Builders of machine control cabinets need a control and isolation transformer. It feeds relays, contactors and valves from a circuit that is separate from the mains. Their sites run on 230 V or 400 V, and some stand steadily about 15 V high. Some cabinets need two separate 115 V circuits, others one of 230 V, so the fitter must be able to join the outputs.

The unit stands open inside a locked, dry cabinet at up to 40 °C and runs without a break. Panels either have four drilled holes or carry a rail. Fitters connect wires from above, without a tool, and release them with a screwdriver.

The maker is a transformer winder. Wire comes in stock diameters only, and lead ends are laid by hand, so they must not need marking.

| Need | Target or limit |
|---|---|
| Yearly volume | 20,000 |
| Load | 160 VA continuous, 50 to 60 Hz |
| Each output, loaded | 115 V ±5% |
| Separation of windings | 8 mm creepage; 4,500 V test |
| Heat given off | 25 W at most |
| Width × depth × height above panel | 110 × 125 × 120 mm |
| Mass | 3.6 kg at most |
| Panel holes | M5, at 84 × 80 mm |
| Rail | 35 mm to EN 60715, 7.5 or 15 mm deep, with lips of 1 or 1.5 mm |
| Release from rail | 40 N at most |
| Sideways pull at the top | 100 N |
| Wires | 0.5 to 2.5 mm², solid or ferruled |
| Pull on a wire of 0.5 / 1.5 / 2.5 mm² | 20 / 40 / 50 N |
| Earth lead | 6.3 × 0.8 mm receptacle, IEC 61210 |

---

## What the cabinet asks for

At 160 VA each of the two outputs gives 0.696 A. With 19 W of losses the input is 179 W: 0.78 A at 230 V, 0.45 A at 400 V.

Three mechanical cases matter: a pull on a wire, a screwdriver pressed hard on a release, and 100 N at the top while the unit hangs on a rail. The last is the worst. The top is 102 mm above the rail's face and the rail is 35 mm wide, so one lip takes about 100 × 102 / 35 = 290 N.

## Core and coil

| Choice | Options | Verdict |
|---|---|---|
| Core | Toroid | 1,293 turns to thread through a hole; no flat faces for feet and terminals |
| | EI 84, stack lengthened to keep the tongue's area | Copper area falls to 70%; about 24 W from a smaller surface |
| | EI 105, same tongue area | 0.23 kg more iron and 7.5 mm higher: 124 mm on a deep rail, over the limit |
| | **EI 96, 54 mm stack** | 19 W, 3.2 kg |
| Separation | Windings side by side, with a wall between | Similar copper area, but looser coupling adds voltage drop |
| | **Windings over each other, with taped margins** | Close coupling; margins cost winding length |
| Wire clamp | Screw | Needs a tool to connect |
| | **Spring with a release pusher** | Solid and ferruled wires push in |
| Fixing | Screwed feet and a separate rail adapter | One more assembly to stock and fit |
| | **One plate with feet and rail hooks** | Serves both panels |

The stack holds 104 sheets of 0.5 mm, so the tongue has 32 × 52 = 1,664 mm² of steel. At 1.38 T and 50 Hz a turn carries 4.44 × 50 × 1.38 × 0.001664 = 0.51 V.

The primary has 813 turns, with connections at 0, 30, 480 and 813. The 30 turns serve the sites that run 15 V high. Each secondary has 240 turns: 123 V idle. Hot and loaded, the primary takes off about 3.7 V and the outer secondary's own wire 4.9 V, which leaves 114 V. For one 230 V circuit, the fitter links the first output's 115 V pole to the second's 0 V pole beside it with a wire.

Stock wires of 0.53, 0.40 and 0.50 mm carry 3.5 to 3.6 A/mm². With tapes and wrap the coil builds to 13.75 mm in a room of 14.3 mm beside the core.

## Eight millimetres between windings

The inner primary stops 3.3 mm short of each flange, the outer primary and the secondaries 4.3 mm. Round the 0.4 mm barrier the path is 4.3 + 0.4 + 4.3 = 9.0 mm. An outer primary only 3.3 mm short would make it 8.0 mm, with nothing to spare for winding tolerance; its 333 turns fit five layers either way. Between the secondaries it is 4.3 + 0.15 + 4.3 = 8.75 mm.

Leads must cross the upper margins, so they wear PTFE sleeves and the tape is wound over them, which also grips them. Primary leads leave in front and secondary leads behind. Each rises under its own pole, so none needs marking.

## Clamping a wire and letting it go

Each pole has a folded copper cage. A 0.61 mm stainless leaf spring hooks into it, presses the wire on one face and bears on the opposite face. The clamp force therefore closes in metal and does not load the plastic. A 5 mm bore admits insulation or a ferrule's collar and narrows to 2.7 mm just above the cage. A pusher moves 3 mm down onto the spring and stops on a ledge.

Two poles share a housing, with a 1.2 mm web between them. Its two barbed feet snap into the bobbin, and the web rests on a finger of the upper flange.

## One plate for screws and rail

The plate is 1.52 mm thick. Two fixed hooks take one rail lip and a sprung slider takes the other. Sloped faces on both draw the rail against two beads 0.7 mm high, which lets rails with 1 and 1.5 mm lips seat without rattle. Two pressed stops at the front lip keep the rail in the hooks. Set 0.4 mm further in, they would refuse 15 mm deep rails wider than 35.07 mm, and rails run to 35.3 mm.

The slider's springs have a rate of about 1.7 N/mm each. Compressed 3 mm at rest and 4.9 mm when the nose leaves the lip, the pair gives 17 N at release and 21 N at the stop. Travel ends at 3.2 mm.

## Pieces, and what 20,000 a year allows

This volume pays for dies and moulds.

| Piece | Material | Process and what it asks |
|---|---|---|
| E and I stacks | M400-50A | Stamped, interlocked; hollows keep welds below the surface |
| Foot plate | Galvanised HX420LAD | Progressive die; one inside bend radius, tabs lanced from the deck |
| Earth tab | Brass C260 | Progressive die; bend radius equal to thickness |
| Current bars | Copper ETP, tinned | Progressive die; cage folded round one flat wall |
| Clamp springs | Stainless 301 | Stamped, bent across the grain |
| Slider springs | Spring steel | Coiled, closed ends |
| Bobbin | PA6-GF30 V0 | Injection mould, two side slides; 0.5° draft |
| Terminal housings | PA6-GF30 V0 | Injection mould parted at the web; pockets open sideways |
| Covers, pushers, slider | PA6 V0 | Injection moulds |
| Four windings | Enamelled copper | Wound on the bobbin |
| Margins, barrier, layer tape, wrap | Film tape; glass cloth outside | Wound with the coil, then varnished |

Wire, strip, sleeving, tapes and varnish are bought.

## From coil to finished unit

1. Weld the E stack on the foot plate; braze the earth tab on the I stack.
2. Wind the primary, barrier and secondaries, taping each lead as it is reached. Wrap the coil.
3. Lower the coil over the centre leg, add the I stack, weld both outer joints, varnish and bake.
4. Load pushers and sprung cages into the housings from both sides; press on the covers.
5. Snap in all four terminals. Turn the unit over and solder the leads into the bars' open hooks.
6. Push in the slider with its springs. Test ratio, insulation and earth.

## Verdict on each target

| Target | Verdict |
|---|---|
| 20,000 a year | To be tested: dies and moulds suit it, but cycle times are open |
| 160 VA at 40 °C | Wire and core are sized for it at 50 Hz, and 60 Hz lowers the flux to 1.15 T; temperature rise to be tested |
| 115 V ±5% | About 114 V at 160 VA by calculation; to be tested |
| 8 mm, 4,500 V | Missed where primary leads cross the secondaries' margins, and where the inner secondary's leads cross the outer one's: a single sleeve separates them there. Elsewhere creepage round the tapes is at least 8.75 mm at nominal sizes, which leaves 0.75 mm for winding tolerance. Both this and the 4,500 V to be tested |
| 25 W | Estimated 19 W; to be tested |
| Size | Met: 96 × 113.2 × 106.4 mm; 116.6 mm high on the deep rail; the limit is 110 × 125 × 120 mm |
| 3.6 kg | Met: 3.2 kg |
| M5 holes | Met: slots 5.8 × 8 mm at 84 × 80 mm |
| Both rails | Not yet shown for the widest: 15 mm deep rails have 35.07 + 0.4 = 35.47 mm of room and run to 35.3 mm, which leaves 0.17 mm for the plate's tolerance. That tolerance, from hook to stop, must be worked out, and the stops moved outward if it is larger; grip on the narrowest to be tested |
| Release 40 N | 17 N, 21 N at the stop, before friction; to be tested |
| 100 N at the top | To be tested on the rail. In DX51D, which guarantees no yield strength and usually has 300 N/mm² or so, the slider's guides would yield from about 75 N. HX420LAD guarantees 420 N/mm²: 75 × 420 / 300 = 105 N, only 5% to spare. It also stretches less, so the plate's bends and pressed stops are to be tested, and the slider too. If the guides yield, they must be widened. Until the rail mounting has passed these tests, screw the feet down where such a pull can happen |
| Wire range | All sizes pass the bore and throat; pushing in the thinnest without a tool is to be tested |
| Wire pull | 0.5 and 1.5 mm² to be tested. 2.5 mm² missed by estimate: the housing's feet reach their limit near 42 N. The bobbin's chambers leave them only 0.2 mm, so feet and chambers must both be deepened to hold over 50 N, and the feet's strain in snapping worked out |
| Earth receptacle | Met: 6.3 × 0.8 mm blade |

Some other weak spots remain. Primary leads pass over the secondaries' margins and rely on their sleeves there; each needs a second sleeve, sized for double insulation, and where two leads share a gap between the bobbin's fingers their fit must be checked. The inner secondary's two leads pass over the outer one's margin in the same way and need second sleeves too. The solder hooks can be touched from below, so a cover must snap on under them after soldering; its catches have to be worked out, as they must clear the leads and suit a housing mould that opens sideways. The clamp spring and the slider's barb arm work close to their strain limits; both strains must be worked out before release, and the part reshaped if it passes its limit. On an upright rail, friction does not carry the 31 N weight, and the unit needs an end bracket under it.

Open points:

- The model that follows still lacks three changes: deeper feet and chambers for the terminals, second sleeves on the leads of the primary and the inner secondary, and the cover under the solder hooks.
- All three hold up its release, for safety.

design.py (build123d, millimetres) builds the pieces and their assembly, and ends with product, the parts list, where each made piece names the folder of its shop programs. Its other words: bodies: what moves as one, the first standing still; joins: how the copies of a body hold; joints: a tree, each at 0 in the pose drawn; stops: copies that meet at the end of a range; followers: pushed along until they touch; springs: their two ends; order: each copy with the way it comes from, and how far; show: about six seconds of the product at work; in_place: wound, tied or threaded where it sits; limbs: a latch, tab or flap that bends as part of its piece; yearly: how many are made in a year; spec: the ratings, loads, sizes and flows of such a product; tools: tool points with their payload; harnesses: wires and cables with their ends, holds and runs, cut to length. Part 1 of 2:

FILE: design.py
"""Control and isolation transformer, 160 VA: welded EI core, push-in terminals, foot for screws or a 35 mm rail."""
from collections import namedtuple
from math import atan2, cos, pi, radians, sin, sqrt, tan

from build123d import *


DRAFT = 0.5
SLOPE = tan(radians(DRAFT))

# Core: EI 96 laminations
CORE_W, STACK, CORE_Z, CORE_HOLE = 96, 54, 7, 5.5
LEG, WINDOW_H = CORE_W / 6, CORE_W / 2
E_HEIGHT = LEG + WINDOW_H
CORE_TOP = CORE_Z + E_HEIGHT + LEG
WELD_R, WELD_DEPTH = 2, 0.4

# Foot plate; its underside takes a TH 35-7.5 or TH 35-15 rail to EN 60715; on an upright rail it stands on the fitter's end bracket
PLATE_T, PLATE_R = 1.52, 1.25
DECK_Z, DECK_MID = CORE_Z - PLATE_T, CORE_Z - PLATE_T / 2
DECK_X, DECK_Y = 42, STACK / 2
WELD_PADS = [(-DECK_Y, -13.5), (-4, 12)]  # their edges as before the weld rounds them
FOOT_IN, FOOT_NECK, FOOT_OUT = 18, 46, CORE_W / 2
FOOT_HEEL, FOOT_TOE, FOOT_CHAMFER = 33.4, 46.6, 1.2
FLARE, FLARE_R = (2.6, 6.8), 4  # where a leg widens, measured down its slope
PILOT_D = 6
SLOT_W, SLOT_L, SLOT_X, SLOT_Y = 5.8, 8, 42, 40  # for M5 screws
LEG_PATH = [(DECK_Y - 1, DECK_MID), (DECK_Y, DECK_MID), (DECK_Y + DECK_Z, PLATE_T / 2), (FOOT_TOE, PLATE_T / 2)]
EAR_X, EAR_Y, LIP_X, LIP_Z = 16.2, -30, 9, 2.5  # ears narrowed for the punch beside the legs
LIP_ROOT = EAR_Y + PLATE_T + PLATE_R
LIP_PATH = [(-DECK_Y, DECK_MID), (EAR_Y + PLATE_T / 2, DECK_MID), (EAR_Y + PLATE_T / 2, LIP_Z)]
RAIL_W, RAIL_LIP, DEEP_LIP = 35, 1, 1.5
RAIL_Y, RAIL_SLOT, RAIL_CATCH = 35.5 / 2, 1.95, 1.9
BEAD_X, BEAD_L, BEAD_W, BEAD_R, BEAD_H = 36, 38, 3, 1, 0.7  # the rail lies on two beads, which give the feet room to tilt
RAIL_Z, RAIL_EDGE = DECK_Z - BEAD_H, RAIL_Y - RAIL_W
STOP_X, STOP_Y, STOP_L, STOP_W, STOP_H = 24, RAIL_Y + 0.4, 12, 3, 2.1  # bridges that keep the rail in the hooks, with room for the widest
GUIDE_Y, GUIDE_ROOT, GUIDE_TIP, GUIDE_Z, GUIDE_ANGLE = -25.2, 13.2, 7.45, 1.5, 54
GUIDE_END = RAIL_EDGE - RAIL_CATCH - 0.3  # leaves the rail room to unhook
GUIDE_PATH = [(GUIDE_ROOT + 2, DECK_MID), (GUIDE_ROOT, DECK_MID),
              (GUIDE_ROOT - (DECK_MID - GUIDE_Z) / tan(radians(GUIDE_ANGLE)), GUIDE_Z), (GUIDE_TIP, GUIDE_Z)]
WEDGE = 50  # slope in the hooks and on the slider's nose, which draws the rail's lips onto the beads
HOOK_X, HOOK_W, HOOK_ROOT, HOOK_DROP = 19, 20, 20.8, PLATE_T + BEAD_H + RAIL_SLOT
HOOK_PATH = [(HOOK_ROOT + 2, DECK_MID), (HOOK_ROOT, DECK_MID),
             (HOOK_ROOT - HOOK_DROP / tan(radians(WEDGE)), DECK_MID - HOOK_DROP), (RAIL_Y - RAIL_CATCH, DECK_MID - HOOK_DROP)]
BARB_WINDOW = (-1.9, -23.4, 1.9, -RAIL_Y)
K_FACTOR = 0.38

# Slider and its springs
SLIDER_X, SLIDER_END, SLIDER_Z, PULL_TOP, SLIDER_TOP = GUIDE_TIP - 0.25, -36, 0.25, 2, DECK_Z - 0.15
SLIDER_TRAVEL, SLIDER_BITE = 3.2, 0.25  # a rail holds it off its barb by the bite, so that the springs press on the rail
NOSE_Y, NOSE_Z = RAIL_EDGE + RAIL_CATCH, RAIL_Z - DEEP_LIP - 0.25
RAMP = [(RAIL_EDGE - 0.5, SLIDER_Z), (RAIL_EDGE + 0.9, SLIDER_Z + 1.4), (NOSE_Y, NOSE_Z - 0.2)]  # 45, then 50 degrees
SPRING_SEAT = EAR_Y + PLATE_T
SLIDER_FACE = SPRING_SEAT + SLIDER_TRAVEL
TOOL_SLOT = (-3.75, -32.6, 3.75, -28.8)
ARM_W, ARM_T, ARM_SLOT, BARB_H, BARB_L, WING_W = 2.6, 1.2, 4.4, 0.85, 2.4, 1.75
COIL_D, COIL_WIRE, COIL_L, COIL_X, COIL_Z = 2.8, 0.4, 9.6, 4.6, 3.15

# Earth tab: 6.3 x 0.8 blade to IEC 61210
TAB_AT = (-39.5, -22, CORE_TOP)
TAB_T, TAB_R, TAB_W, TAB_H = 0.8, 0.8, 8, 11.4
BLADE_W, BLADE_L, BLADE_CHAMFER, BLADE_HOLE, BLADE_HOLE_DOWN = 6.3, 8, 0.9, 1.7, 4
TAB_PATH = [(7, TAB_T / 2), (0, TAB_T / 2), (0, TAB_H)]  # length of the foot

# Bobbin, from the floor of the window
BOBBIN_Z = CORE_Z + LEG
BORE_X, BORE_Y = LEG + 0.2, STACK / 2 + 0.2
TUBE_X, TUBE_Y, TUBE_R, TUBE_H = LEG + 1.7, STACK / 2 + 1.6, 1.5, WINDOW_H - 0.4
FLANGE_X, FLANGE_Y, FLANGE_T, FLANGE_Z, FLANGE_R = 31.5, 44.5, 1.5, 0.7, 8
ROOM_Z0, ROOM_Z1 = FLANGE_Z + FLANGE_T + FLANGE_Y * SLOPE, TUBE_H - FLANGE_T - FLANGE_Y * SLOPE
ROOM_H = ROOM_Z1 - ROOM_Z0
PITCH, CHAMBERS, RIB_T, FINGER_W = 7.5, 8, 0.9, 3.6
WALL_X, WALL_TOP = 31.4, 67.2
SEAT_X, SEAT_Y, SEAT_TOP, SEAT_H, SEAT_WALL = (CHAMBERS * PITCH + RIB_T) / 2, 32.2, 64.6, 9.8, 1
APRON_X, APRON_Z = 27.6, -2.6

# Coil, 0.51 V a turn at 1.38 T: each layer's distance from the tube in the core's window, inside and outside
PRIMARY_MARGIN, SECONDARY_MARGIN = 3.3, 4.3  # the outer primary, next to the barrier, has the wider one too
ROUNDING = 1.2  # the wire lies tight at the corners and bows 9% on the flats, so the radius grows faster than the build
CROSSOVER = 1.2  # more build outside the core, where the primary's taps cross its layers
PRIMARY_INNER, PRIMARY_OUTER, BARRIER = (0, 5.2), (5.2, 7.7), (7.7, 8.1)  # 8 and 5 layers of wire
TAP_0, TAP_400 = (1.1, 18), (7.2, 20)  # build and depth at which the 0 V and 400 V leads leave their layers
SECONDARY_INNER, LAYER_TAPE, SECONDARY_OUTER = (8.1, 10.6), (10.6, 10.75), (10.75, 13.25)  # 4 layers each
WRAP, WRAP_LAP, WRAP_BAND = (13.25, 13.5), 0.25, (17.8, 33.8)

# Leads: the windings' own ends, solderable enamelled wire in light-wall PTFE sleeves
PASSAGE_W, PASSAGE_L, LEAD_IN = 1.1, 1.5, 0.5  # room of a sleeve under the tape, and its middle from a winding's face
GRIP_UP, KNEE_UP, BARE_TIP = 3, 3, 1  # grip over the winding's edge, corner of the bend over the margin, sleeve's end from the joint
Lead = namedtuple("Lead", "name net pole flank build down", defaults=[0])  # flank: of the hook, along x; down: from the winding's edge
Winding = namedtuple("Winding", "wire amps margin width leads")
# poles in front, from the left: +15, 0, 230 and 400 V; behind: start and finish of each 115 V winding
WINDINGS = {
    "Inner primary": Winding(0.53, 0.78, "Primary lead margin", PRIMARY_MARGIN, [
        Lead("start", "+15V", 2, 1, PRIMARY_INNER[0] + LEAD_IN),
        Lead("tap out", "0V", 1, -1, *TAP_0), Lead("tap back", "0V", 1, 1, *TAP_0),  # the two legs of the tap's loop
        Lead("finish", "230V", 4, -1, PRIMARY_INNER[1] - LEAD_IN)]),
    "Outer primary": Winding(0.4, 0.45, "Primary lead margin", SECONDARY_MARGIN, [
        Lead("start", "230V", 4, 1, PRIMARY_OUTER[0] + LEAD_IN),
        Lead("finish", "400V", 3, -1, *TAP_400)]),
    "Inner secondary": Winding(0.5, 0.696, "Secondary lead margin", SECONDARY_MARGIN, [
        Lead("start", "S1 0V", 5, 1, SECONDARY_INNER[0] + LEAD_IN),
        Lead("finish", "S1 115V", 6, -1, SECONDARY_INNER[1] - LEAD_IN)]),
    "Outer secondary": Winding(0.5, 0.696, "Outer lead margin", SECONDARY_MARGIN, [
        Lead("start", "S2 0V", 7, 1, SECONDARY_OUTER[0] + LEAD_IN),
        Lead("finish", "S2 115V", 8, -1, SECONDARY_OUTER[1] - LEAD_IN)]),
}

# Terminal module of two poles: y outward from the bobbin's seat, z up from the seat's top
MODULE_X, POLE_X, WEB_X, COVER_T, RIM = PITCH - 0.05, 3.6, 0.6, 0.8, 0.9
COVER_X = MODULE_X - COVER_T
TOP, STEP_Z, HEEL_Z, SKIRT_Z = 18.8, 14.2, -12.3, -16.5
FRONT, BROW, STEP_Y, BACK, FLUTE_Y = 24.4, 23.8, 9.6, -0.5, 1.9
ROOF, CEILING = TOP - RIM, 10.6
SKIRT_EDGE = [(10, HEEL_Z), (16.4, SKIRT_Z)]
LOWER_BACK = [(0, 0), (0, -8.3), (1, -9.2), (1, HEEL_Z)]
PROP_Y, PROP_Z = (7, 11, 16), TUBE_H - SEAT_TOP
BROW_Z, BROW_RAMP, SHOULDER_R, PAD_W = 10, 1.3, 2.4, 5.6
MARKER_SLOT, MARKER_PIT, MARKER_NIB, PIT_Y = (2.6, 1.6, 7), (1, 1.2, 1.2), (1.1, 1.2, 1), 5
STEP_SLOT, STEP_SLOT_Y = (4.6, 2.2, 1.2), 7.9
ENTRY_Y, ENTRY_W, ENTRY_L, ENTRY_R = 19.25, 5.6, 6.3, 2.3
BORE_BACK, BORE, FUNNEL_Z = ENTRY_Y - ENTRY_L / 2, 5, 14  # passes the collar of a 2.5 mm2 ferrule to DIN 46228-4
THROAT_Y, THROAT, THROAT_Z = 17, 2.7, 0.7
TEST_Y, TEST_D = 11.1, 2.1  # for a 2 mm probe
PLUG_W, PLUG_TOP, PLUG_CHEEK, PLUG_BACK = 6, 4.8, 1.1, -3.45
PLUG_FACE, PLUG_T, PLUG_BARB = -SEAT_WALL - 0.05, 1.5, 0.6
PUSHER_Y0, PUSHER_Y1, PUSHER_W, CROSS_DEPTH = 12.8, 15.1, 4.2, 0.6
NECK_Y, STEM_W, TIP_Y, TIP_W, STROKE, PLAY = 13.7, 5.7, 14.8, 3.2, 3, 0.2
LEDGE_Z, LEDGE_T = 13.7, 1.5
COLLAR_Z = LEDGE_Z + STROKE + 0.05

# Clamp: a leaf spring hooked into the cage of the current bar, which takes its whole force
BAR_T, BAR_R, BAR_W, BAR_BACK, BAR_FACE, BAR_TOP, BAR_FLOOR = 0.91, 0.8, 5.8, 4.7, 19.8, -0.2, -6.8
CAGE_X, CAGE_FLAT = (BAR_T - BAR_W) / 2, BAR_T + BAR_R - BAR_W / 2
CAGE_PATH = [(BAR_W / 2, BAR_BACK - BAR_T / 2), (CAGE_X, BAR_BACK - BAR_T / 2), (CAGE_X, BAR_FACE + BAR_T / 2), (BAR_W / 2, BAR_FACE + BAR_T / 2)]
CAGE_NOTCH = (BAR_BACK + 2 * BAR_R, BAR_FLOOR + 1.5)
GROOVE_X, GROOVE_Z, GROOVE_L, GROOVE_W, GROOVE_DEPTH = 1, (-2.6, -4.6), 2.4, 0.5, 0.2
TAIL_Y, TAIL_W, TAIL_END, NOTCH_W, NOTCH_UP = 14.4, 3.2, -16.3, 1.3, 2.1  # a hook for two wires, beyond the bobbin's fingers, where the iron reaches it
TAIL_PATH = [(CAGE_X, BAR_FLOOR), (CAGE_X, BAR_FLOOR - 1), (0, BAR_FLOOR - 1 + CAGE_X), (0, TAIL_END)]
LEAF_T, LEAF_W, BOW_R, LEG_ANGLE, TOE_ANGLE, KNEE_Y, EDGE_Z = 0.61, 5.7, 2.5, 68, 20, 13.3, -1.5
LEAF_BACK, LEAF_HEEL, LUG_H, SHOULDER_Y = BAR_BACK + LEAF_T / 2, BAR_FLOOR + 0.1, 1.3, 12.7


def toe_z(y, depth=0):
    """Height of the clamp spring's flat toe, at a depth under its upper face."""
    return EDGE_Z + (BAR_FACE - y) * tan(radians(TOE_ANGLE)) - depth / cos(radians(TOE_ANGLE))


def on_leg(y):
    """A point on the middle line of the clamp spring's steep leg."""
    return y, toe_z(KNEE_Y, LEAF_T / 2) + (KNEE_Y - y) * tan(radians(LEG_ANGLE))


LEAF_TIP = BAR_FACE - LEAF_T / 2 * sin(radians(TOE_ANGLE))
LEAF_PATH = [(LEAF_BACK, LEAF_HEEL), on_leg(LEAF_BACK), on_leg(KNEE_Y), (LEAF_TIP, toe_z(LEAF_TIP, LEAF_T / 2))]
BOW_PATH = [(LEAF_BACK, BAR_TOP), on_leg(LEAF_BACK), on_leg(SHOULDER_Y)]
BOW_Y, BOW_Z = BAR_BACK + LEAF_T + BOW_R, on_leg(LEAF_BACK)[1] - (BOW_R + LEAF_T / 2) * tan(radians(45 + LEG_ANGLE / 2))

# Covers: pegs, and tongues that give 6.3 creepage from the clamp to the seam
PEGS, PEG_D, PEG_L, PEG_GRIP, BOSS_R = [(BOW_Y + 0.2, BOW_Z), (5.8, -9.1), (18.6, -9.1)], 2, 3, 0.3, 2.1
SKIRT_BACK, SKIRT_FRONT, TONGUE_T, TONGUE_H, LOW_TONGUE_H = 1 + RIM, BROW - RIM, 1, 2.2, 1.3
TONGUES = [[(SKIRT_FRONT - TONGUE_T / 2, z) for z in (-12, 13)],
           [*[(SKIRT_BACK + TONGUE_T / 2, z) for z in (-11, 2)], (3.2, 2), (3.2, 11.9), (8.5, 11.9)]]
LOW_TONGUE = [TONGUES[1][-1], (11.3, 11.9), (11.3, 14.5)]
MODULES = [(-PITCH, -1), (PITCH, -1), (0, 1), (2 * PITCH, 1)]  # x and side: primary in front, secondaries behind


def outline(*points):
    """A face within these corners, whichever way round they run."""
    face = Face(Wire.make_polygon(points))
    return face if face.normal_at().Z > 0 else Face(Wire.make_polygon(points[::-1]))


def rect(u0, v0, u1, v1):
    return outline((u0, v0), (u1, v0), (u1, v1), (u0, v1))


def strip(path, thickness, radius):
    """Section of a bent strip, from the corners of its middle line and its inside radius."""
    with BuildSketch() as section:
        with BuildLine():
            FilletPolyline(*path, radius=radius + thickness / 2)
        trace(line_width=thickness)
    return section.sketch


def lanced(path):
    """Root and far edge of the opening that a joggled tab leaves in the foot plate."""
    a = atan2(path[1][1] - path[2][1], path[1][0] - path[2][0])
    setback = (PLATE_R + PLATE_T / 2) * tan(a / 2)
    root = path[1][0] + setback
    length = Wire.make_polygon(path[1:], close=False).length - 3 * setback + 2 * a * (PLATE_R + K_FACTOR * PLATE_T)
    return root, root - length


def lamination():
    """E and I together, with a hollow at each joint that keeps the weld under the surface."""
    with BuildSketch() as sheet:
        add(rect(0, 0, CORE_W / 2, E_HEIGHT + LEG))
        add(rect(LEG, LEG, 2 * LEG, E_HEIGHT), mode=Mode.SUBTRACT)
        with Locations([(CORE_W / 2 - LEG / 2, z + LEG / 2) for z in (0, E_HEIGHT)]):
            Circle(CORE_HOLE / 2, mode=Mode.SUBTRACT)
        with Locations((CORE_W / 2 + WELD_R - WELD_DEPTH, E_HEIGHT)):
            Circle(WELD_R, mode=Mode.SUBTRACT)
        mirror(about=Plane.YZ)
    return sheet.sketch


def make_e_stack():
    with BuildPart() as stack:
        with BuildSketch(Plane.XZ):
            add(lamination())
        extrude(amount=STACK / 2, both=True)
        split(bisect_by=Plane.XY.offset(E_HEIGHT), keep=Keep.BOTTOM)
    return stack.part


def make_i_stack():
    with BuildPart() as stack:
        with BuildSketch(Plane.XZ):
            add(Pos(0, -E_HEIGHT) * lamination())
        extrude(amount=STACK / 2, both=True)
        split(bisect_by=Plane.XY, keep=Keep.TOP)
    return stack.part


def make_foot_plate():
    slope = Plane((0, *LEG_PATH[1]), x_dir=(1, 0, 0), z_dir=(0, 1, 1))
    with BuildPart() as plate:
        # a leg at 45 degrees that widens into a slotted foot, front and rear
        with BuildSketch(Plane.YZ.offset(FOOT_IN)):
            add(strip(LEG_PATH, PLATE_T, PLATE_R))
        extrude(amount=FOOT_OUT - FOOT_IN)
        with BuildSketch() as plan:
            add(outline((FOOT_IN, 0), (FOOT_NECK, 0), (FOOT_NECK, FOOT_HEEL), (FOOT_OUT, FOOT_HEEL + FOOT_CHAMFER),
                        (FOOT_OUT, FOOT_TOE), (FOOT_IN, FOOT_TOE)))
            chamfer(plan.vertices().group_by(Axis.Y)[-1], FOOT_CHAMFER)
            with Locations((SLOT_X, SLOT_Y)):
                SlotOverall(SLOT_L, SLOT_W, rotation=90, mode=Mode.SUBTRACT)
        extrude(amount=CORE_Z, mode=Mode.INTERSECT)
        with BuildSketch(slope) as neck:
            add(outline((DECK_X, -3), (DECK_X, FLARE[0]), (FOOT_NECK, FLARE[1]), (FOOT_NECK, -3)))
            fillet(neck.vertices().sort_by_distance((DECK_X, FLARE[0]))[0], FLARE_R)
        extrude(amount=3, both=True, mode=Mode.SUBTRACT)
        mirror(about=Plane.XZ)
        # deck with weld pads, an ear and the openings of the lanced tabs
        (guide_root, guide_edge), (hook_root, hook_edge) = lanced(GUIDE_PATH), lanced(HOOK_PATH)
        with BuildSketch(Plane.XY.offset(DECK_Z)):
            add([rect(0, 1 - DECK_Y, DECK_X, DECK_Y - 1), rect(0, LIP_ROOT, EAR_X, 0), rect(LIP_X, EAR_Y, EAR_X, 0)])
            add([rect(DECK_X, y0, FOOT_OUT, y1) for y0, y1 in WELD_PADS])
            add([rect(guide_edge, GUIDE_Y, guide_root, GUIDE_END), rect(*BARB_WINDOW),
                 rect(HOOK_X - HOOK_W / 2, hook_edge, HOOK_X + HOOK_W / 2, hook_root)], mode=Mode.SUBTRACT)
            Circle(PILOT_D / 2, mode=Mode.SUBTRACT)
        extrude(amount=PLATE_T)
        # lip that seats the springs, guide for the slider, fixed rail hook; their sheared slits have no width
        for plane, path, width in ((Plane.YZ, LIP_PATH, LIP_X), (Plane.XZ.offset(-GUIDE_END), GUIDE_PATH, GUIDE_END - GUIDE_Y),
                                   (Plane.YZ.offset(HOOK_X - HOOK_W / 2), HOOK_PATH, HOOK_W)):
            with BuildSketch(plane):
                add(strip(path, PLATE_T, PLATE_R))
            extrude(amount=width)
        # bridge pressed down as a stop for the rail's front lip, and bead as its seat
        for z, mode in ((DECK_Z, Mode.ADD), (CORE_Z, Mode.SUBTRACT)):
            with BuildSketch(Plane.XZ.offset(STOP_Y)):
                with Locations((STOP_X, z - STOP_H / 2)):
                    Trapezoid(STOP_L, STOP_H, 45, rotation=180)
            extrude(amount=STOP_W, mode=mode)
            with BuildSketch(Plane.XY.offset(z)):
                with Locations((BEAD_X, 0)):
                    RectangleRounded(BEAD_W + 2 * BEAD_H, BEAD_L + 2 * BEAD_H, BEAD_R + BEAD_H)
            extrude(amount=-BEAD_H, taper=45, mode=mode)
        split(bisect_by=Plane.YZ)
        mirror(about=Plane.YZ)
    return plate.part


def make_slider():
    arm_root, arm_tip, arm_z = SLIDER_FACE + 1.2, BARB_WINDOW[3], SLIDER_TOP - ARM_T
    brow_y = SLIDER_FACE + 0.8  # clears the bend of the plate's lip
    wing_z = GUIDE_Z + PLATE_T / 2 + 0.05
    wedge = [(RAIL_EDGE + SLIDER_BITE + (slot - RAIL_LIP) / tan(radians(WEDGE)), RAIL_Z - slot) for slot in (DEEP_LIP + 0.1, RAIL_LIP - 0.4)]
    with BuildPart() as slider:
        # pull tab, body, and nose with its ramp below and its wedge above
        with BuildSketch(Plane.YZ):
            add(outline((SLIDER_END, SLIDER_Z), *RAMP, (NOSE_Y, NOSE_Z), *wedge, (wedge[1][0], SLIDER_TOP),
                        (brow_y, SLIDER_TOP), (SLIDER_FACE, DECK_Z - PLATE_R), (SLIDER_FACE, PULL_TOP), (SLIDER_END, PULL_TOP)))
        extrude(amount=SLIDER_X)
        fillet(slider.edges().filter_by(Axis.Z).group_by(Axis.Y)[0].sort_by(Axis.X)[-1], 0.4)
        # wing that rides on the guide
        with BuildSketch(Plane.XY.offset(wing_z)):
            add(rect(SLIDER_X - 0.5, brow_y, SLIDER_X + WING_W, -RAIL_Y))
        extrude(amount=SLIDER_TOP - wing_z, taper=1)
        # spring channel
        with BuildSketch(Plane.XY.offset(SLIDER_TOP)):
            add(rect(COIL_X - COIL_D / 2 - 0.15, TOOL_SLOT[3] - 0.5, COIL_X + COIL_D / 2 + 0.15, SPRING_SEAT + COIL_L + 0.03))
        extrude(amount=COIL_Z - COIL_D / 2 - 0.05 - SLIDER_TOP, taper=DRAFT, mode=Mode.SUBTRACT)
        with BuildSketch():
            add([rect(*TOOL_SLOT), rect(-ARM_SLOT / 2, arm_root, ARM_SLOT / 2, NOSE_Y + 1)])
        extrude(amount=DECK_Z, taper=DRAFT, mode=Mode.SUBTRACT)
        # springy arm whose barb keeps the slider in
        with BuildSketch(Plane.YZ):
            add(outline((arm_root - 0.2, arm_z - 0.5), (arm_root + 0.6, arm_z), (arm_tip, arm_z), (arm_tip, SLIDER_TOP + BARB_H),
                        (arm_tip - 0.5, SLIDER_TOP + BARB_H), (arm_tip - BARB_L, SLIDER_TOP), (arm_root - 0.2, SLIDER_TOP)))
        extrude(amount=ARM_W / 2)
        mirror(about=Plane.YZ)
    return slider.part


def make_slider_spring():
    with BuildPart() as spring:
        with BuildSketch():
            Circle(COIL_D / 2)
            Circle(COIL_D / 2 - COIL_WIRE, mode=Mode.SUBTRACT)
        extrude(amount=COIL_L)
    return spring.part


def make_earth_tab():
    with BuildPart() as tab:
        with BuildSketch(Plane.YZ):
            add(strip(TAB_PATH, TAB_T, TAB_R))
        extrude(amount=TAB_W / 2, both=True)
        with BuildSketch(Plane.XZ) as face:
            add([rect(-TAB_W / 2, 0, TAB_W / 2, TAB_H - BLADE_L), rect(-BLADE_W / 2, 0, BLADE_W / 2, TAB_H)])
            chamfer(face.vertices().group_by(Axis.Y)[-1], BLADE_CHAMFER)
            with Locations((0, TAB_H - BLADE_HOLE_DOWN)):
                Circle(BLADE_HOLE / 2, mode=Mode.SUBTRACT)
        extrude(amount=TAB_H, both=True, mode=Mode.INTERSECT)
    return tab.part


def winding_room():
    """The room between the bobbin's flanges, which opens by the draft toward front and rear."""
    with BuildPart() as room:
        with BuildSketch(Plane.YZ):
            reach = FLANGE_Y + 1
            add(outline((0, ROOM_Z0), (reach, ROOM_Z0 - reach * SLOPE), (reach, ROOM_Z1 + reach * SLOPE), (0, ROOM_Z1)))
            mirror(about=Plane.YZ)
        extrude(amount=FLANGE_X + 1, both=True)
    return room.part


def finger_plan(width):
    """Plan of a finger or rib of the bobbin, which narrows by the draft to this width at the flange's edge."""
    root = width / 2 + (FLANGE_Y - TUBE_Y) * SLOPE
    return outline((-root, TUBE_Y), (root, TUBE_Y), (width / 2, FLANGE_Y), (-width / 2, FLANGE_Y))


def rib(corners, radius):
    """A rib of the bobbin, rounded at its first corner."""
    with BuildPart() as fin:
        with BuildSketch(Plane.YZ) as side:
            add(outline(*corners))
            fillet(side.vertices().sort_by_distance(corners[0])[0], radius)
        extrude(amount=RIB_T, both=True)
        extrude(finger_plan(RIB_T - 0.1), amount=WALL_TOP, both=True, mode=Mode.INTERSECT)
    return fin.part


def make_bobbin():
    ribs = [k * PITCH for k in range(CHAMBERS // 2)]
    chambers = [x + PITCH / 2 for x in ribs]
    seat_z, shelf_z, rib_y = SEAT_TOP - SEAT_H, TUBE_H + 1.2, SEAT_Y - SEAT_WALL - 0.1
    upper_rib = rib([(rib_y, TUBE_H + 2.7), (rib_y, seat_z), (TUBE_Y, seat_z), (TUBE_Y, TUBE_H), (FLANGE_Y - 1.3, TUBE_H)], 2)
    gusset = rib([(SEAT_Y, APRON_Z - 0.4), (TUBE_Y, APRON_Z), (TUBE_Y, FLANGE_Z), (FLANGE_Y - 2, FLANGE_Z)], 4)
    with BuildPart() as bobbin:
        # one quarter: plain lower flange, upper flange with fingers between which the leads rise
        with BuildSketch(Plane.XY.offset(FLANGE_Z)):
            RectangleRounded(2 * FLANGE_X, 2 * FLANGE_Y, FLANGE_R)
        extrude(amount=2 * FLANGE_T)
        with BuildSketch(Plane.XY.offset(TUBE_H)) as flange:
            with Locations([(x, 0) for x in ribs]):
                add(finger_plan(FINGER_W))
            add([rect(0, 0, FLANGE_X, TUBE_Y), rect(ribs[-1], 0, FLANGE_X, FLANGE_Y)])
            fillet(flange.vertices().group_by(Axis.Y)[-1], FINGER_W / 2 - 0.1)
        extrude(amount=-2 * FLANGE_T)
        add(winding_room(), mode=Mode.SUBTRACT)
        with BuildSketch() as tube:
            add(outline((0, 0), (TUBE_X, 0), (TUBE_X - TUBE_Y * SLOPE, TUBE_Y), (0, TUBE_Y)))
            fillet(tube.vertices().group_by(Axis.Y)[-1].sort_by(Axis.X)[-1], TUBE_R)
        extrude(amount=TUBE_H)
        # wall in front of the yoke, and apron under the lower flange
        with BuildSketch(Plane.XZ.offset(-TUBE_Y)) as wall:
            add([rect(0, TUBE_H, APRON_X, shelf_z), rect(0, shelf_z, WALL_X, WALL_TOP), rect(0, APRON_Z, APRON_X, FLANGE_Z)])
            fillet(wall.vertices().group_by(Axis.Y)[-1].sort_by(Axis.X)[-1], 2)
        extrude(amount=TUBE_Y - BORE_Y - TUBE_H / 2 * SLOPE)
        with BuildSketch(Plane.YZ):
            add(outline((BORE_Y, WALL_TOP), *[(BORE_Y + (z - TUBE_H / 2) * SLOPE, z) for z in (TUBE_H, WALL_TOP)]))
        extrude(amount=WALL_X, mode=Mode.SUBTRACT)
        # row of chambers for the terminals' feet, on a cranked end post
        with BuildSketch(Plane.XY.offset(seat_z)):
            add(rect(0, TUBE_Y, SEAT_X, SEAT_Y))
            with Locations([(x, SEAT_Y) for x in chambers]):
                Rectangle(PITCH - 2, 0.3, mode=Mode.SUBTRACT)
        extrude(amount=SEAT_H)
        with BuildSketch(Plane.XY.offset(SEAT_TOP)):
            add([rect(x + RIB_T / 2, TUBE_Y, x + PITCH - RIB_T / 2, SEAT_Y - SEAT_WALL) for x in ribs])
        extrude(amount=-SEAT_H - 1, taper=DRAFT, mode=Mode.SUBTRACT)
        with BuildSketch(Plane.XZ.offset(-TUBE_Y)):
            add([rect(SEAT_X - RIB_T, shelf_z, SEAT_X, seat_z), rect(APRON_X - RIB_T, shelf_z, SEAT_X, shelf_z + RIB_T),
                 rect(APRON_X - RIB_T, TUBE_H, APRON_X, shelf_z)])
        extrude(amount=TUBE_Y - rib_y)
        # ribs on the fingers, gussets under the lower flange
        with Locations([(x, 0) for x in ribs]):
            add(upper_rib)
        with Locations([(x, 0) for x in chambers]):
            add(gusset)
        for plane in (Plane.YZ, Plane.ZX):
            split(bisect_by=plane)
            mirror(about=plane)
        # bore for the EI 96 tongue, narrowest at half height
        with BuildSketch(Plane.XY.offset(TUBE_H / 2)):
            Rectangle(2 * BORE_X, 2 * BORE_Y)
        extrude(amount=TUBE_H / 2, both=True, taper=-DRAFT, mode=Mode.SUBTRACT)
    return bobbin.part


def contour(build):
    """Half width, half depth and corner radius of the coil at this build."""
    head = build + CROSSOVER * min(1, build / BARRIER[0])
    return TUBE_X + build, TUBE_Y + head, TUBE_R + ROUNDING * head


def turn(inside, outside):
    """Plan of a layer that is wound round the bobbin's tube."""
    with BuildSketch() as plan:
        for (x, y, radius), mode in ((contour(outside), Mode.ADD), (contour(inside), Mode.SUBTRACT)):
            RectangleRounded(2 * x, 2 * y, radius, mode=mode)
    return plan.sketch


def on_head(x, build):
    """How far out the coil's front or rear lies, at this x and build."""
    half_x, half_y, radius = contour(build)
    return half_y - radius + sqrt(radius ** 2 - max(0, abs(x) - half_x + radius) ** 2)


def lead_at(lead):
    """Where a lead rises, in plan: in line with one flank of its pole's hook."""
    pole = POLE_AT[lead.pole - 1]
    x = pole.position.X + lead.flank * (BAR_T + PASSAGE_W) / 2
    return Vector(x, pole.y_axis.direction.Y * on_head(x, lead.build))


def layer(builds, height, *windings, through=True):
    """A winding or tape, wound over the sleeved leads of these windings: they run through a margin, and part way down their own layers."""
    passages = [(lead_at(lead), height if through else lead.down) for name in windings for lead in WINDINGS[name].leads]
    with BuildPart() as ring:
        extrude(turn(*builds), amount=height)
        for place, depth in passages:
            if depth:
                with BuildSketch(Plane.XY.offset(height)):
                    with Locations(place):
                        SlotOverall(PASSAGE_L, PASSAGE_W, rotation=90)
                extrude(amount=-depth, mode=Mode.SUBTRACT)
    return ring.part


def make_inner_primary():
    return layer(PRIMARY_INNER, ROOM_H - 2 * PRIMARY_MARGIN, "Inner primary", through=False)


def make_outer_primary():
    return layer(PRIMARY_OUTER, ROOM_H - 2 * SECONDARY_MARGIN, "Outer primary", through=False)


def make_inner_secondary():
    return layer(SECONDARY_INNER, ROOM_H - 2 * SECONDARY_MARGIN)


def make_outer_secondary():
    return layer(SECONDARY_OUTER, ROOM_H - 2 * SECONDARY_MARGIN)


def make_barrier():
    return layer(BARRIER, ROOM_H)


def make_layer_tape():
    return layer(LAYER_TAPE, ROOM_H)


def make_primary_margin():
    with BuildPart() as margin:  # stepped, as its tape is wound along with both windings
        add([layer(PRIMARY_INNER, PRIMARY_MARGIN), layer(PRIMARY_OUTER, SECONDARY_MARGIN)])
    return margin.part


def make_secondary_margin():
    return layer(SECONDARY_INNER, SECONDARY_MARGIN)


def make_outer_margin():
    return layer(SECONDARY_OUTER, SECONDARY_MARGIN)


def make_primary_lead_margin():
    outer = layer(PRIMARY_OUTER, SECONDARY_MARGIN, "Outer primary")
    with BuildPart() as margin:
        add([layer(PRIMARY_INNER, PRIMARY_MARGIN, "Inner primary"), Pos(0, 0, PRIMARY_MARGIN - SECONDARY_MARGIN) * outer])
    return margin.part


def make_secondary_lead_margin():
    return layer(SECONDARY_INNER, SECONDARY_MARGIN, "Inner secondary")


def make_outer_lead_margin():
    return layer(SECONDARY_OUTER, SECONDARY_MARGIN, "Outer secondary")


def make_outer_wrap():
    with BuildPart() as wrap:
        extrude(turn(*WRAP), amount=TUBE_H)
        add(winding_room(), mode=Mode.INTERSECT)
        # the middle turn of tape laps over the other two
        with BuildSketch(Plane.XY.offset(WRAP_BAND[0])):
            add(turn(WRAP[0], WRAP[1] + WRAP_LAP))
        extrude(amount=WRAP_BAND[1] - WRAP_BAND[0])
    return wrap.part


def cover_outline(gap):
    """A side cover lies inside the housing's rim, runs out at the skirt, and keys through the rim at the step."""
    rim, out = RIM + gap, 0 if gap else 1
    with BuildSketch() as side:
        add(outline((1 + rim, HEEL_Z - out), *[(y, z - out) for y, z in SKIRT_EDGE], (BROW - rim, SKIRT_Z - out), (BROW - rim, TOP - rim),
                    (STEP_Y + rim, TOP - rim), (STEP_Y + rim, STEP_Z - rim), (BACK + rim, STEP_Z - rim), (BACK + rim, PLUG_TOP),
                    (0.1 + rim, 0), (0.1 + rim, -7.9), (1 + rim, -8.8)))
        fillet(side.vertices().group_by(Axis.Y)[-1].sort_by(Axis.X)[0], SHOULDER_R - RIM)
        add(rect(STEP_Y - out, STEP_Z + gap, STEP_Y + 2, STEP_Z + 1.3 - gap))
    return side.sketch


def throat_outline(gap):
    """The wire's bore narrows to a throat, which stops insulation and collars just over the cage."""
    back = [(THROAT_Y, BAR_TOP + 0.1), (THROAT_Y, THROAT_Z), (BORE_BACK, THROAT_Z + 1.3)]
    front = [(BORE_BACK + BORE, THROAT_Z + 1.3), (THROAT_Y + THROAT, THROAT_Z), (THROAT_Y + THROAT, BAR_TOP + 0.1)]
    return [(y + gap, z) for y, z in back], [(y - gap, z) for y, z in front]


def wire_guide(wall, gap):
    """A ramp on the side of the throat, which leads the wire past the cage's wall"""
    back, front = throat_outline(gap)
    with BuildPart() as ramp:
        with BuildSketch(Plane.YZ.offset(wall)):
            add(outline(*back, (back[-1][0], THROAT_Z + 3), (front[0][0], THROAT_Z + 3), *front))
        extrude(amount=CAGE_FLAT - wall)
        split(bisect_by=Plane((CAGE_FLAT, 0, THROAT_Z), z_dir=(3, 0, 2)), keep=Keep.BOTTOM)
    return ramp.part


def tongue(*paths):
    """Plan of a cover's tongues and their grooves, from the square corners of their middle lines."""
    half = TONGUE_T / 2
    runs = [sorted(run) for path in paths for run in zip(path, path[1:])]
    return [rect(y0 - half, z0 - half, y1 + half, z1 + half) for (y0, z0), (y1, z1) in runs]


def pole_pocket():
    """The room for one pole's pusher, spring, wire and bar, with the cover's recess"""
    cage0, cage1, top, floor, under = BAR_BACK - BAR_T - 0.12, BAR_FACE + BAR_T + 0.12, BAR_TOP + 0.1, BAR_FLOOR - 0.06, BAR_FLOOR - 1.4
    guide0, guide1, slot0, slot1 = PUSHER_Y0 - PLAY, PUSHER_Y1 + PLAY, TAIL_Y - TAIL_W / 2 - 0.5, TAIL_Y + TAIL_W / 2 + 0.5
    back, front = throat_outline(0)
    with BuildPart() as pocket:
        with BuildSketch(Plane.YZ.offset(COVER_X)):
            add(outline(
                (cage0, floor), (cage0, top), (BAR_BACK - PLAY, top), (BAR_BACK - PLAY, CEILING), (guide0, CEILING),
                (guide0, LEDGE_Z - LEDGE_T), (NECK_Y - PLAY, LEDGE_Z - LEDGE_T), (NECK_Y - PLAY, LEDGE_Z), (guide0, LEDGE_Z),  # pusher's ledge
                (guide0, ROOF), (guide1, ROOF), (guide1, toe_z(guide1) + 0.4),  # pusher's guide
                *back, (BORE_BACK, ROOF), (BORE_BACK + ENTRY_L, ROOF), (BORE_BACK + BORE, FUNNEL_Z), *front,  # wire's bore
                (cage1, top), (cage1, floor), (slot1, floor), (slot1, under - 1), (slot0, under - 1), (slot0, floor)))  # cage's seat, tail's slot
        extrude(amount=WEB_X - COVER_X, taper=DRAFT)
        # skirt round the solder hook; grooves that core the walls and wedge the cover's tongues by their draft
        with BuildSketch(Plane.YZ.offset(COVER_X)):
            add([rect(SKIRT_BACK, SKIRT_Z - 1, SKIRT_FRONT, under), *tongue(*TONGUES)])
        extrude(amount=WEB_X - COVER_X, taper=DRAFT)
        with BuildSketch(Plane.YZ.offset(COVER_X)):  # shallow groove beside the test hole
            add(tongue(LOW_TONGUE))
        extrude(amount=-LOW_TONGUE_H - 0.1)
        # spring post and two bosses for the cover's pegs
        with BuildSketch(Plane.YZ):
            with Locations(PEGS):
                Circle(BOSS_R)
        extrude(amount=MODULE_X, taper=DRAFT, mode=Mode.SUBTRACT)
        with BuildSketch(Plane.YZ.offset(COVER_X)):
            with Locations(PEGS):
                Circle(PEG_D / 2)
        extrude(amount=-PEG_L - 2.5)
        with BuildSketch(Plane.YZ.offset(COVER_X)):
            add(cover_outline(0))
        extrude(amount=2 * COVER_T)
    return pocket.part


def plug_outline():
    """A tapered, barbed foot that snaps through a chamber of the bobbin."""
    catch, back = -SEAT_H - 0.1, PLUG_FACE - PLUG_T
    return outline((0, 0), (0, PLUG_TOP), (PLUG_BACK + 0.7, PLUG_TOP), (PLUG_BACK, PLUG_TOP - 1), (PLUG_BACK, 0), (back, catch),
                   (back, catch - 2.4), (PLUG_FACE - 0.1, catch - 2.4), (PLUG_FACE + PLUG_BARB, catch - 0.5),
                   (PLUG_FACE + PLUG_BARB, catch), (PLUG_FACE, catch), (PLUG_FACE, 0))


def make_terminal_housing():
    plug0, plug1 = (PITCH - PLUG_W) / 2, (PITCH + PLUG_W) / 2
    with BuildPart() as housing:
        # one pole: its foot, then the stepped body
        with BuildSketch(Plane.YZ.offset(plug0)):
            add(plug_outline())
        extrude(amount=PLUG_W, taper=DRAFT)
        with BuildSketch(Plane.YZ) as side:
            add(outline(*SKIRT_EDGE, (FRONT, SKIRT_Z), (FRONT, BROW_Z - BROW_RAMP), (BROW, BROW_Z), (BROW, TOP), (STEP_Y, TOP),
                        (STEP_Y, STEP_Z), (BACK + 0.8, STEP_Z), (BACK, STEP_Z - 1), (BACK, 0), *LOWER_BACK))
            fillet(side.vertices().group_by(Axis.Y)[-1].sort_by(Axis.X)[0], SHOULDER_R)
        extrude(amount=MODULE_X, taper=DRAFT)
        with BuildSketch(Plane.YZ):  # marking pad
            add(rect(BROW - 0.5, BROW_Z - 2, FRONT, TOP - 0.2))
        extrude(amount=PAD_W / 2, taper=DRAFT)
        # the web runs down between the solder hooks and props the module on a finger of the bobbin
        with BuildSketch(Plane.YZ):
            add(outline((PROP_Y[0], 0), *zip(PROP_Y, (PROP_Z + 1.4, PROP_Z, PROP_Z)), (PROP_Y[2], 0)))
        extrude(amount=WEB_X)
        # flute in the back; the foot's head is cored between two cheeks
        with BuildSketch(Plane.XZ.offset(-FLUTE_Y)):
            add(rect(RIB_T / 2, PLUG_TOP + 0.2, plug1 - PLUG_CHEEK, TOP))
        extrude(amount=6, mode=Mode.SUBTRACT)
        with BuildSketch(Plane.XZ.offset(-0.3)):
            add([rect(plug0 + PLUG_CHEEK, z, plug1 - PLUG_CHEEK, z + 1.4) for z in (1.2, PLUG_TOP - 1)])
        extrude(amount=6, mode=Mode.SUBTRACT)
        add(pole_pocket(), mode=Mode.SUBTRACT)
        # wire entry and pusher's window, test hole, marker slot
        with BuildSketch(Plane.XY.offset(TOP)):
            with Locations((POLE_X, ENTRY_Y)):
                RectangleRounded(ENTRY_W, ENTRY_L - 0.2, ENTRY_R)
            with Locations((POLE_X, (PUSHER_Y0 + PUSHER_Y1) / 2)):
                Rectangle(PUSHER_W + 2 * PLAY, PUSHER_Y1 - PUSHER_Y0 + 0.28)
        extrude(amount=-RIM - 0.2, mode=Mode.SUBTRACT)
        with Locations((POLE_X, TEST_Y, TOP)):
            Hole(TEST_D / 2, TOP - CEILING + 0.2)
        with Locations((0, TEST_Y, TOP)):
            Box(*MARKER_SLOT, mode=Mode.SUBTRACT)
        # slot, pit and nibs on the step
        with Locations((PITCH / 2, STEP_SLOT_Y, STEP_Z)):
            Box(*STEP_SLOT, mode=Mode.SUBTRACT)
        with Locations((PITCH / 2, PIT_Y, STEP_Z)):
            Box(*MARKER_PIT, mode=Mode.SUBTRACT)
        with Locations([(x, STEP_Y, STEP_Z) for x in (0, COVER_X - 0.7)]):
            Box(*MARKER_NIB)
        split(bisect_by=Plane.YZ)
        mirror(about=Plane.YZ)
        add(Pos(POLE_X, 0, 0) * wire_guide(WEB_X - POLE_X, -0.1))  # the left pole has its guide on the cover
    return housing.part


def make_right_cover():
    with BuildPart() as cover:
        with BuildSketch(Plane.YZ):
            add(cover_outline(0.15))
        extrude(amount=COVER_T)
        # hexagonal pegs, whose corners crush in the housing's round holes
        with BuildSketch(Plane.YZ):
            with Locations(PEGS):
                RegularPolygon((PEG_D + PEG_GRIP) / 2, 6)
        extrude(amount=-PEG_L)
        chamfer(cover.edges().group_by(Axis.X)[0], 0.3)
        for paths, height in ((TONGUES, TONGUE_H), ([LOW_TONGUE], LOW_TONGUE_H)):
            with BuildSketch(Plane.YZ):
                add(tongue(*paths))
            extrude(amount=-height)
    return cover.part


def make_left_cover():
    plate, guide = make_right_cover().mirror(Plane.YZ), wire_guide(POLE_X - COVER_X, 0.1)
    with BuildPart() as cover:
        add([plate, Pos(COVER_X - POLE_X, 0, 0) * guide])
    return cover.part


def make_pusher():
    tip_z, neck_z = toe_z(TIP_Y), LEDGE_Z - LEDGE_T - 0.3
    with BuildPart() as pusher:
        # head, neck in which the housing's ledge runs, and stem whose tip bears on the spring's toe
        with BuildSketch(Plane.YZ) as side:
            add(outline((PUSHER_Y1, TOP), (PUSHER_Y0, TOP), (PUSHER_Y0, COLLAR_Z), (NECK_Y, COLLAR_Z), (NECK_Y, neck_z), (PUSHER_Y0, neck_z),
                        (PUSHER_Y0, tip_z + 3.4), (NECK_Y, tip_z + 1.2), (TIP_Y, tip_z), (PUSHER_Y1, tip_z)))
            chamfer(side.vertices().group_by(Axis.Y)[-1], PLAY)
        extrude(amount=STEM_W / 2, both=True, taper=DRAFT)
        # shoulders that stop on the roof; the tip is narrowed to enter the cage
        with BuildSketch(Plane.XZ) as face:
            add([rect(-PUSHER_W / 2, COLLAR_Z, PUSHER_W / 2, TOP), rect(-TIP_W / 2, tip_z, TIP_W / 2, COLLAR_Z),
                 rect(-STEM_W / 2, BAR_TOP + STROKE + 0.3, STEM_W / 2, ROOF - 0.05)])
            chamfer(face.vertices().group_by(Axis.Y)[-1], PLAY)
        extrude(amount=-FRONT, mode=Mode.INTERSECT)
        # cross for a screwdriver
        with Locations((0, (PUSHER_Y0 + PUSHER_Y1) / 2, TOP)):
            Box(PUSHER_W - 1.4, 0.8, 2 * CROSS_DEPTH, mode=Mode.SUBTRACT)
            Box(1, PUSHER_W, 2 * CROSS_DEPTH, mode=Mode.SUBTRACT)
    return pusher.part

def make_clamp_spring():
    with BuildPart() as spring:
        with BuildSketch(Plane.YZ.offset(CAGE_FLAT)):
            add(strip(LEAF_PATH, LEAF_T, BOW_R))
        extrude(amount=LEAF_W / 2 - CAGE_FLAT)
        # the wider bow and a lug on the heel hook over and under the cage's wall
        with BuildSketch(Plane.YZ.offset(CAGE_FLAT)):
            add([strip(BOW_PATH, LEAF_T, BOW_R), rect(BAR_BACK, LEAF_HEEL, BAR_BACK + LEAF_T, LEAF_HEEL + LUG_H)])
        extrude(amount=-LEAF_W / 2 - CAGE_FLAT)
    return spring.part


def make_current_bar():
    with BuildPart() as bar:
        # cage: a side wall ties the contact face to the flange behind the spring's heel
        with BuildSketch(Plane.XY.offset(BAR_FLOOR)):
            add(strip(CAGE_PATH, BAR_T, BAR_R))
        extrude(amount=BAR_TOP - BAR_FLOOR)
        with Locations([(GROOVE_X, BAR_FACE, z) for z in GROOVE_Z]):  # coined grooves that key the wire
            Box(GROOVE_L, 2 * GROOVE_DEPTH, GROOVE_W, mode=Mode.SUBTRACT)
        # tail, cranked to the middle of the pole
        with BuildSketch(Plane.XZ.offset(-TAIL_Y)):
            add(strip(TAIL_PATH, BAR_T, BAR_R))
        extrude(amount=TAIL_W / 2, both=True)
        # notch for the spring's lug, and open solder hook
        with BuildSketch(Plane.YZ):
            add(rect(0, BAR_FLOOR, *CAGE_NOTCH))
            with Locations((TAIL_Y + TAIL_W / 2, TAIL_END + NOTCH_UP)):
                SlotOverall(TAIL_W, NOTCH_W)
        extrude(amount=BAR_W, both=True, mode=Mode.SUBTRACT)
    return bar.part


MODULE_AT = [Location((x, side * SEAT_Y, BOBBIN_Z + SEAT_TOP), (0, 0, 90 - 90 * side)) for x, side in MODULES]
POLE_AT = [at * Pos(s * POLE_X, 0, 0) for at in MODULE_AT for s in (-1, 1)]
ROOM_AT = Location((0, 0, BOBBIN_Z + ROOM_Z0))
PRIMARY_AT, SECONDARY_AT = ROOM_AT * Pos(0, 0, PRIMARY_MARGIN), ROOM_AT * Pos(0, 0, SECONDARY_MARGIN)

if __name__ == "__main__":
    housing, left_cover, right_cover = make_terminal_housing(), make_left_cover(), make_right_cover()
    pusher, clamp_spring, current_bar, slider_spring = make_pusher(), make_clamp_spring(), make_current_bar(), make_slider_spring()
    assembly = Compound(children=[
        Location() * make_foot_plate(),  # Foot plate-1
        Location((0, 0, CORE_Z)) * make_e_stack(),  # E stack-1
        Location((0, 0, CORE_Z + E_HEIGHT)) * make_i_stack(),  # I stack-1
        Location(TAB_AT) * make_earth_tab(),  # Earth tab-1
        Location() * make_slider(),  # Slider-1
        *[Location((x, SPRING_SEAT, COIL_Z), (-90, 0, 0)) * slider_spring for x in (-COIL_X, COIL_X)],  # Slider spring
        Location((0, 0, BOBBIN_Z)) * make_bobbin(),  # Bobbin-1
        ROOM_AT * make_primary_margin(),  # Primary margin-1
        ROOM_AT * Pos(0, 0, ROOM_H - PRIMARY_MARGIN) * make_primary_lead_margin(),  # Primary lead margin-1
        PRIMARY_AT * make_inner_primary(),  # Inner primary-1
        SECONDARY_AT * make_outer_primary(),  # Outer primary-1
        ROOM_AT * make_barrier(),  # Barrier-1
        ROOM_AT * make_secondary_margin(),  # Secondary margin-1
        ROOM_AT * Pos(0, 0, ROOM_H - SECONDARY_MARGIN) * make_secondary_lead_margin(),  # Secondary lead margin-1
        SECONDARY_AT * make_inner_secondary(),  # Inner secondary-1
        ROOM_AT * make_layer_tape(),  # Layer tape-1
        ROOM_AT * make_outer_margin(),  # Outer margin-1
        ROOM_AT * Pos(0, 0, ROOM_H - SECONDARY_MARGIN) * make_outer_lead_margin(),  # Outer lead margin-1
        SECONDARY_AT * make_outer_secondary(),  # Outer secondary-1
        Location((0, 0, BOBBIN_Z)) * make_outer_wrap(),  # Outer wrap-1
        *[at * housing for at in MODULE_AT],  # Terminal housing
        *[at * Pos(-COVER_X, 0, 0) * left_cover for at in MODULE_AT],  # Left cover
        *[at * Pos(COVER_X, 0, 0) * right_cover for at in MODULE_AT],  # Right cover
        *[at * pusher for at in POLE_AT],  # Pusher
        *[at * clamp_spring for at in POLE_AT],  # Clamp spring
        *[at * current_bar for at in POLE_AT],  # Current bar
    ])


def harness(name):
    """A winding's ends: gripped in its upper margin, bent outward between the bobbin's fingers, and soldered once all terminals are on."""
    wire, amps, margin, width, leads = WINDINGS[name]
    ends, holds, runs, wires, up = {}, {}, [], [], [0, 0, 1]
    for lead in leads:
        edge = lead_at(lead) + (0, 0, BOBBIN_Z + ROOM_Z1 - width)
        root, grip, knee = (edge + (0, 0, z) for z in (-lead.down, GRIP_UP, width + KNEE_UP))
        notch = (POLE_AT[lead.pole - 1] * Pos(0, TAIL_Y, TAIL_END + NOTCH_UP)).position
        joint = notch + (lead.flank * (BAR_T + wire) / 2, 0, 0)
        free = round((knee - grip).length + (joint - knee).length - BARE_TIP, 1)  # the corner that the bend cuts off is its slack
        hold, hook = f"{lead.name} grip", f"{lead.name} hook"
        ends[lead.name] = {"on": f"{name}-1", "by": "lead", "at": list(root), "out": up}
        ends[hook] = {"on": f"Current bar-{lead.pole}", "by": "solder", "at": list(joint), "out": list((knee - joint).normalized()),
                      "after": f"@terminal {len(MODULES)}"}
        holds[hold] = {"by": f"{margin}-1", "at": list(grip), "along": up}
        runs.append({"via": [lead.name, lead.down + GRIP_UP, hold, free, list(knee), hook], "dressed": True})
        wires.append([lead.net, f"{lead.name}.1", f"{hook}.1", f"{pi * wire ** 2 / 4:.3f} mm2 black PTFE 600 V", amps])
    return {"name": f"{name} leads", "after": f"{name}-1", "ends": ends, "holds": holds, "runs": runs, "wires": wires}


def terminal_steps(m):
    """A housing is loaded from both sides: each pusher goes in low and rises into its window, each cage comes with its spring."""
    steps, side = [{"put": [f"Terminal housing-{m}"]}], MODULES[m - 1][1]
    for pole, cover, s in ((2 * m - 1, "Left", -1), (2 * m, "Right", 1)):
        steps.append({"put": [f"Pusher-{pole}"], "path": [[0, 0, -1.1], [12 * s * side, 0, 0]]})
        steps.append({"group": f"cage {pole}", "steps": [{"put": [f"Current bar-{pole}"]},
                                                         {"put": [f"Clamp spring-{pole}"], "from": [side, 0, 0], "travel": 12}]})
        steps += [{"put": [copy], "from": [s * side, 0, 0], "travel": 12} for copy in (f"@cage {pole}", f"{cover} cover-{m}")]
    return steps


def made(material, finish, *names, **more):
    return {name: {"folder": name.lower().replace(" ", "_"), "material": material, "finish": finish, **more} for name in names}


POLES, TERMINALS = range(1, len(POLE_AT) + 1), range(1, len(MODULES) + 1)
LAYERS = ["Bobbin-1", "Inner primary-1", "Outer primary-1", "Barrier-1", "Inner secondary-1", "Layer tape-1", "Outer secondary-1", "Outer wrap-1"]
MARGINS = {"Bobbin-1": "Primary", "Barrier-1": "Secondary", "Layer tape-1": "Outer"}  # a pair is taped on each
PAIR = ("margin-1", "lead margin-1")
WOUND = [copy for under in LAYERS for copy in (under, *[f"{MARGINS[under]} {kind}" for kind in PAIR if under in MARGINS])][1:]

product = {
    "name": "Control and isolation transformer, 160 VA",
    "yearly": 20000,
    "pieces": {
        **made("galvanised steel HX420LAD", "zinc steel", "Foot plate"),
        **made("electrical steel M400-50A", "steel", "E stack", "I stack"),
        **made("brass C260", "brass", "Earth tab"),
        **made("PA6 V0", "#f28a1e plastic", "Slider", "Pusher"),
        **made("spring steel", "steel", "Slider spring"),
        **made("PA6-GF30 V0", "white plastic", "Bobbin"),  # glass-filled PA6
        **made("copper winding", "copper", "Inner primary", "Outer primary", "Inner secondary", "Outer secondary"),
        **made("insulation winding", "#2a2a2a plastic", "Primary margin", "Secondary margin", "Outer margin",
               "Primary lead margin", "Secondary lead margin", "Outer lead margin"),
        **made("insulation winding", "#d8c560 plastic", "Barrier", "Layer tape"),
        **made("insulation winding", "#141414 plastic", "Outer wrap"),
        **made("PA6-GF30 V0", "#26272c plastic", "Terminal housing"),
        **made("PA6 V0", "#26272c plastic", "Left cover", "Right cover"),
        **made("stainless spring steel 301", "stainless steel", "Clamp spring", flexible=True),
        **made("copper ETP", "tin", "Current bar"),
    },
    "bodies": {"frame": [], "slider": ["Slider-1"], **{f"pusher {n}": [f"Pusher-{n}"] for n in POLES}},
    "joins": [
        ["E stack-1", "Foot plate-1", "weld"],  # TIG, along the four pads
        ["I stack-1", "E stack-1", "weld"],  # TIG, in the two outer hollows only; the legs' faces just butt
        ["Earth tab-1", "I stack-1", "solder"],  # silver-brazed to the sheets' bare edges by resistance heating, so that the blade stays hard
        ["Bobbin-1", "E stack-1", "glue"],
        *[[outer, inner, "glue"] for inner, outer in zip(LAYERS, LAYERS[1:])],
        *[[f"{margin} {kind}", under, "glue"] for under, margin in MARGINS.items() for kind in PAIR],
        ["Slider-1", "Foot plate-1", "snap"],  # keeps it captive only: the barb runs in a window and the guides carry it
        *[[f"Terminal housing-{m}", "Bobbin-1", "snap"] for m in TERMINALS],
        *[[f"{side} cover-{m}", f"Terminal housing-{m}", "press"] for m in TERMINALS for side in ("Left", "Right")],
    ],
    "joints": [
        {"name": "latch", "type": "slide", "on": "frame", "moves": "slider", "at": [0, SLIDER_FACE, COIL_Z], "axis": [0, -1, 0], "range": [0, SLIDER_TRAVEL]},
        *[{"name": f"push {n}", "type": "slide", "on": "frame", "moves": f"pusher {n}", "at": list((at * Pos(0, NECK_Y, TOP)).position),
           "axis": [0, 0, -1], "range": [0, STROKE]} for n, at in zip(POLES, POLE_AT)],
    ],
    "stops": [
        *[{"joint": "latch", "at": at, "between": ["Slider-1", "Foot plate-1"]} for at in (0, SLIDER_TRAVEL)],
        *[{"joint": f"push {n}", "at": at, "between": [f"Pusher-{n}", f"Terminal housing-{(n + 1) // 2}"]} for n in POLES for at in (0, STROKE)],
    ],
    "limbs": [{"name": f"clamp {n}", "of": f"Clamp spring-{n}", "box": [[-LEAF_W, BOW_Y, BAR_FLOOR], [LEAF_W, FRONT, CEILING]],
               "at": list((at * Pos(0, BOW_Y, BOW_Z + BOW_R)).position), "axis": list(-at.x_axis.direction), "range": [0, 14]}
              for n, at in zip(POLES, POLE_AT)],
    "followers": [{"joint": f"clamp {n}", "between": [f"clamp {n}", f"Pusher-{n}"], "toward": -1} for n in POLES],
    "springs": [{"copy": f"Slider spring-{n}", "from": ["frame", [x, SPRING_SEAT, COIL_Z]], "to": ["slider", [x, SPRING_SEAT + COIL_L, COIL_Z]]}
                for n, x in ((1, -COIL_X), (2, COIL_X))],
    # lead-free solder, from below; supply, load and earth wires and the fuses are the fitter's
    "harnesses": [harness(name) for name in WINDINGS],
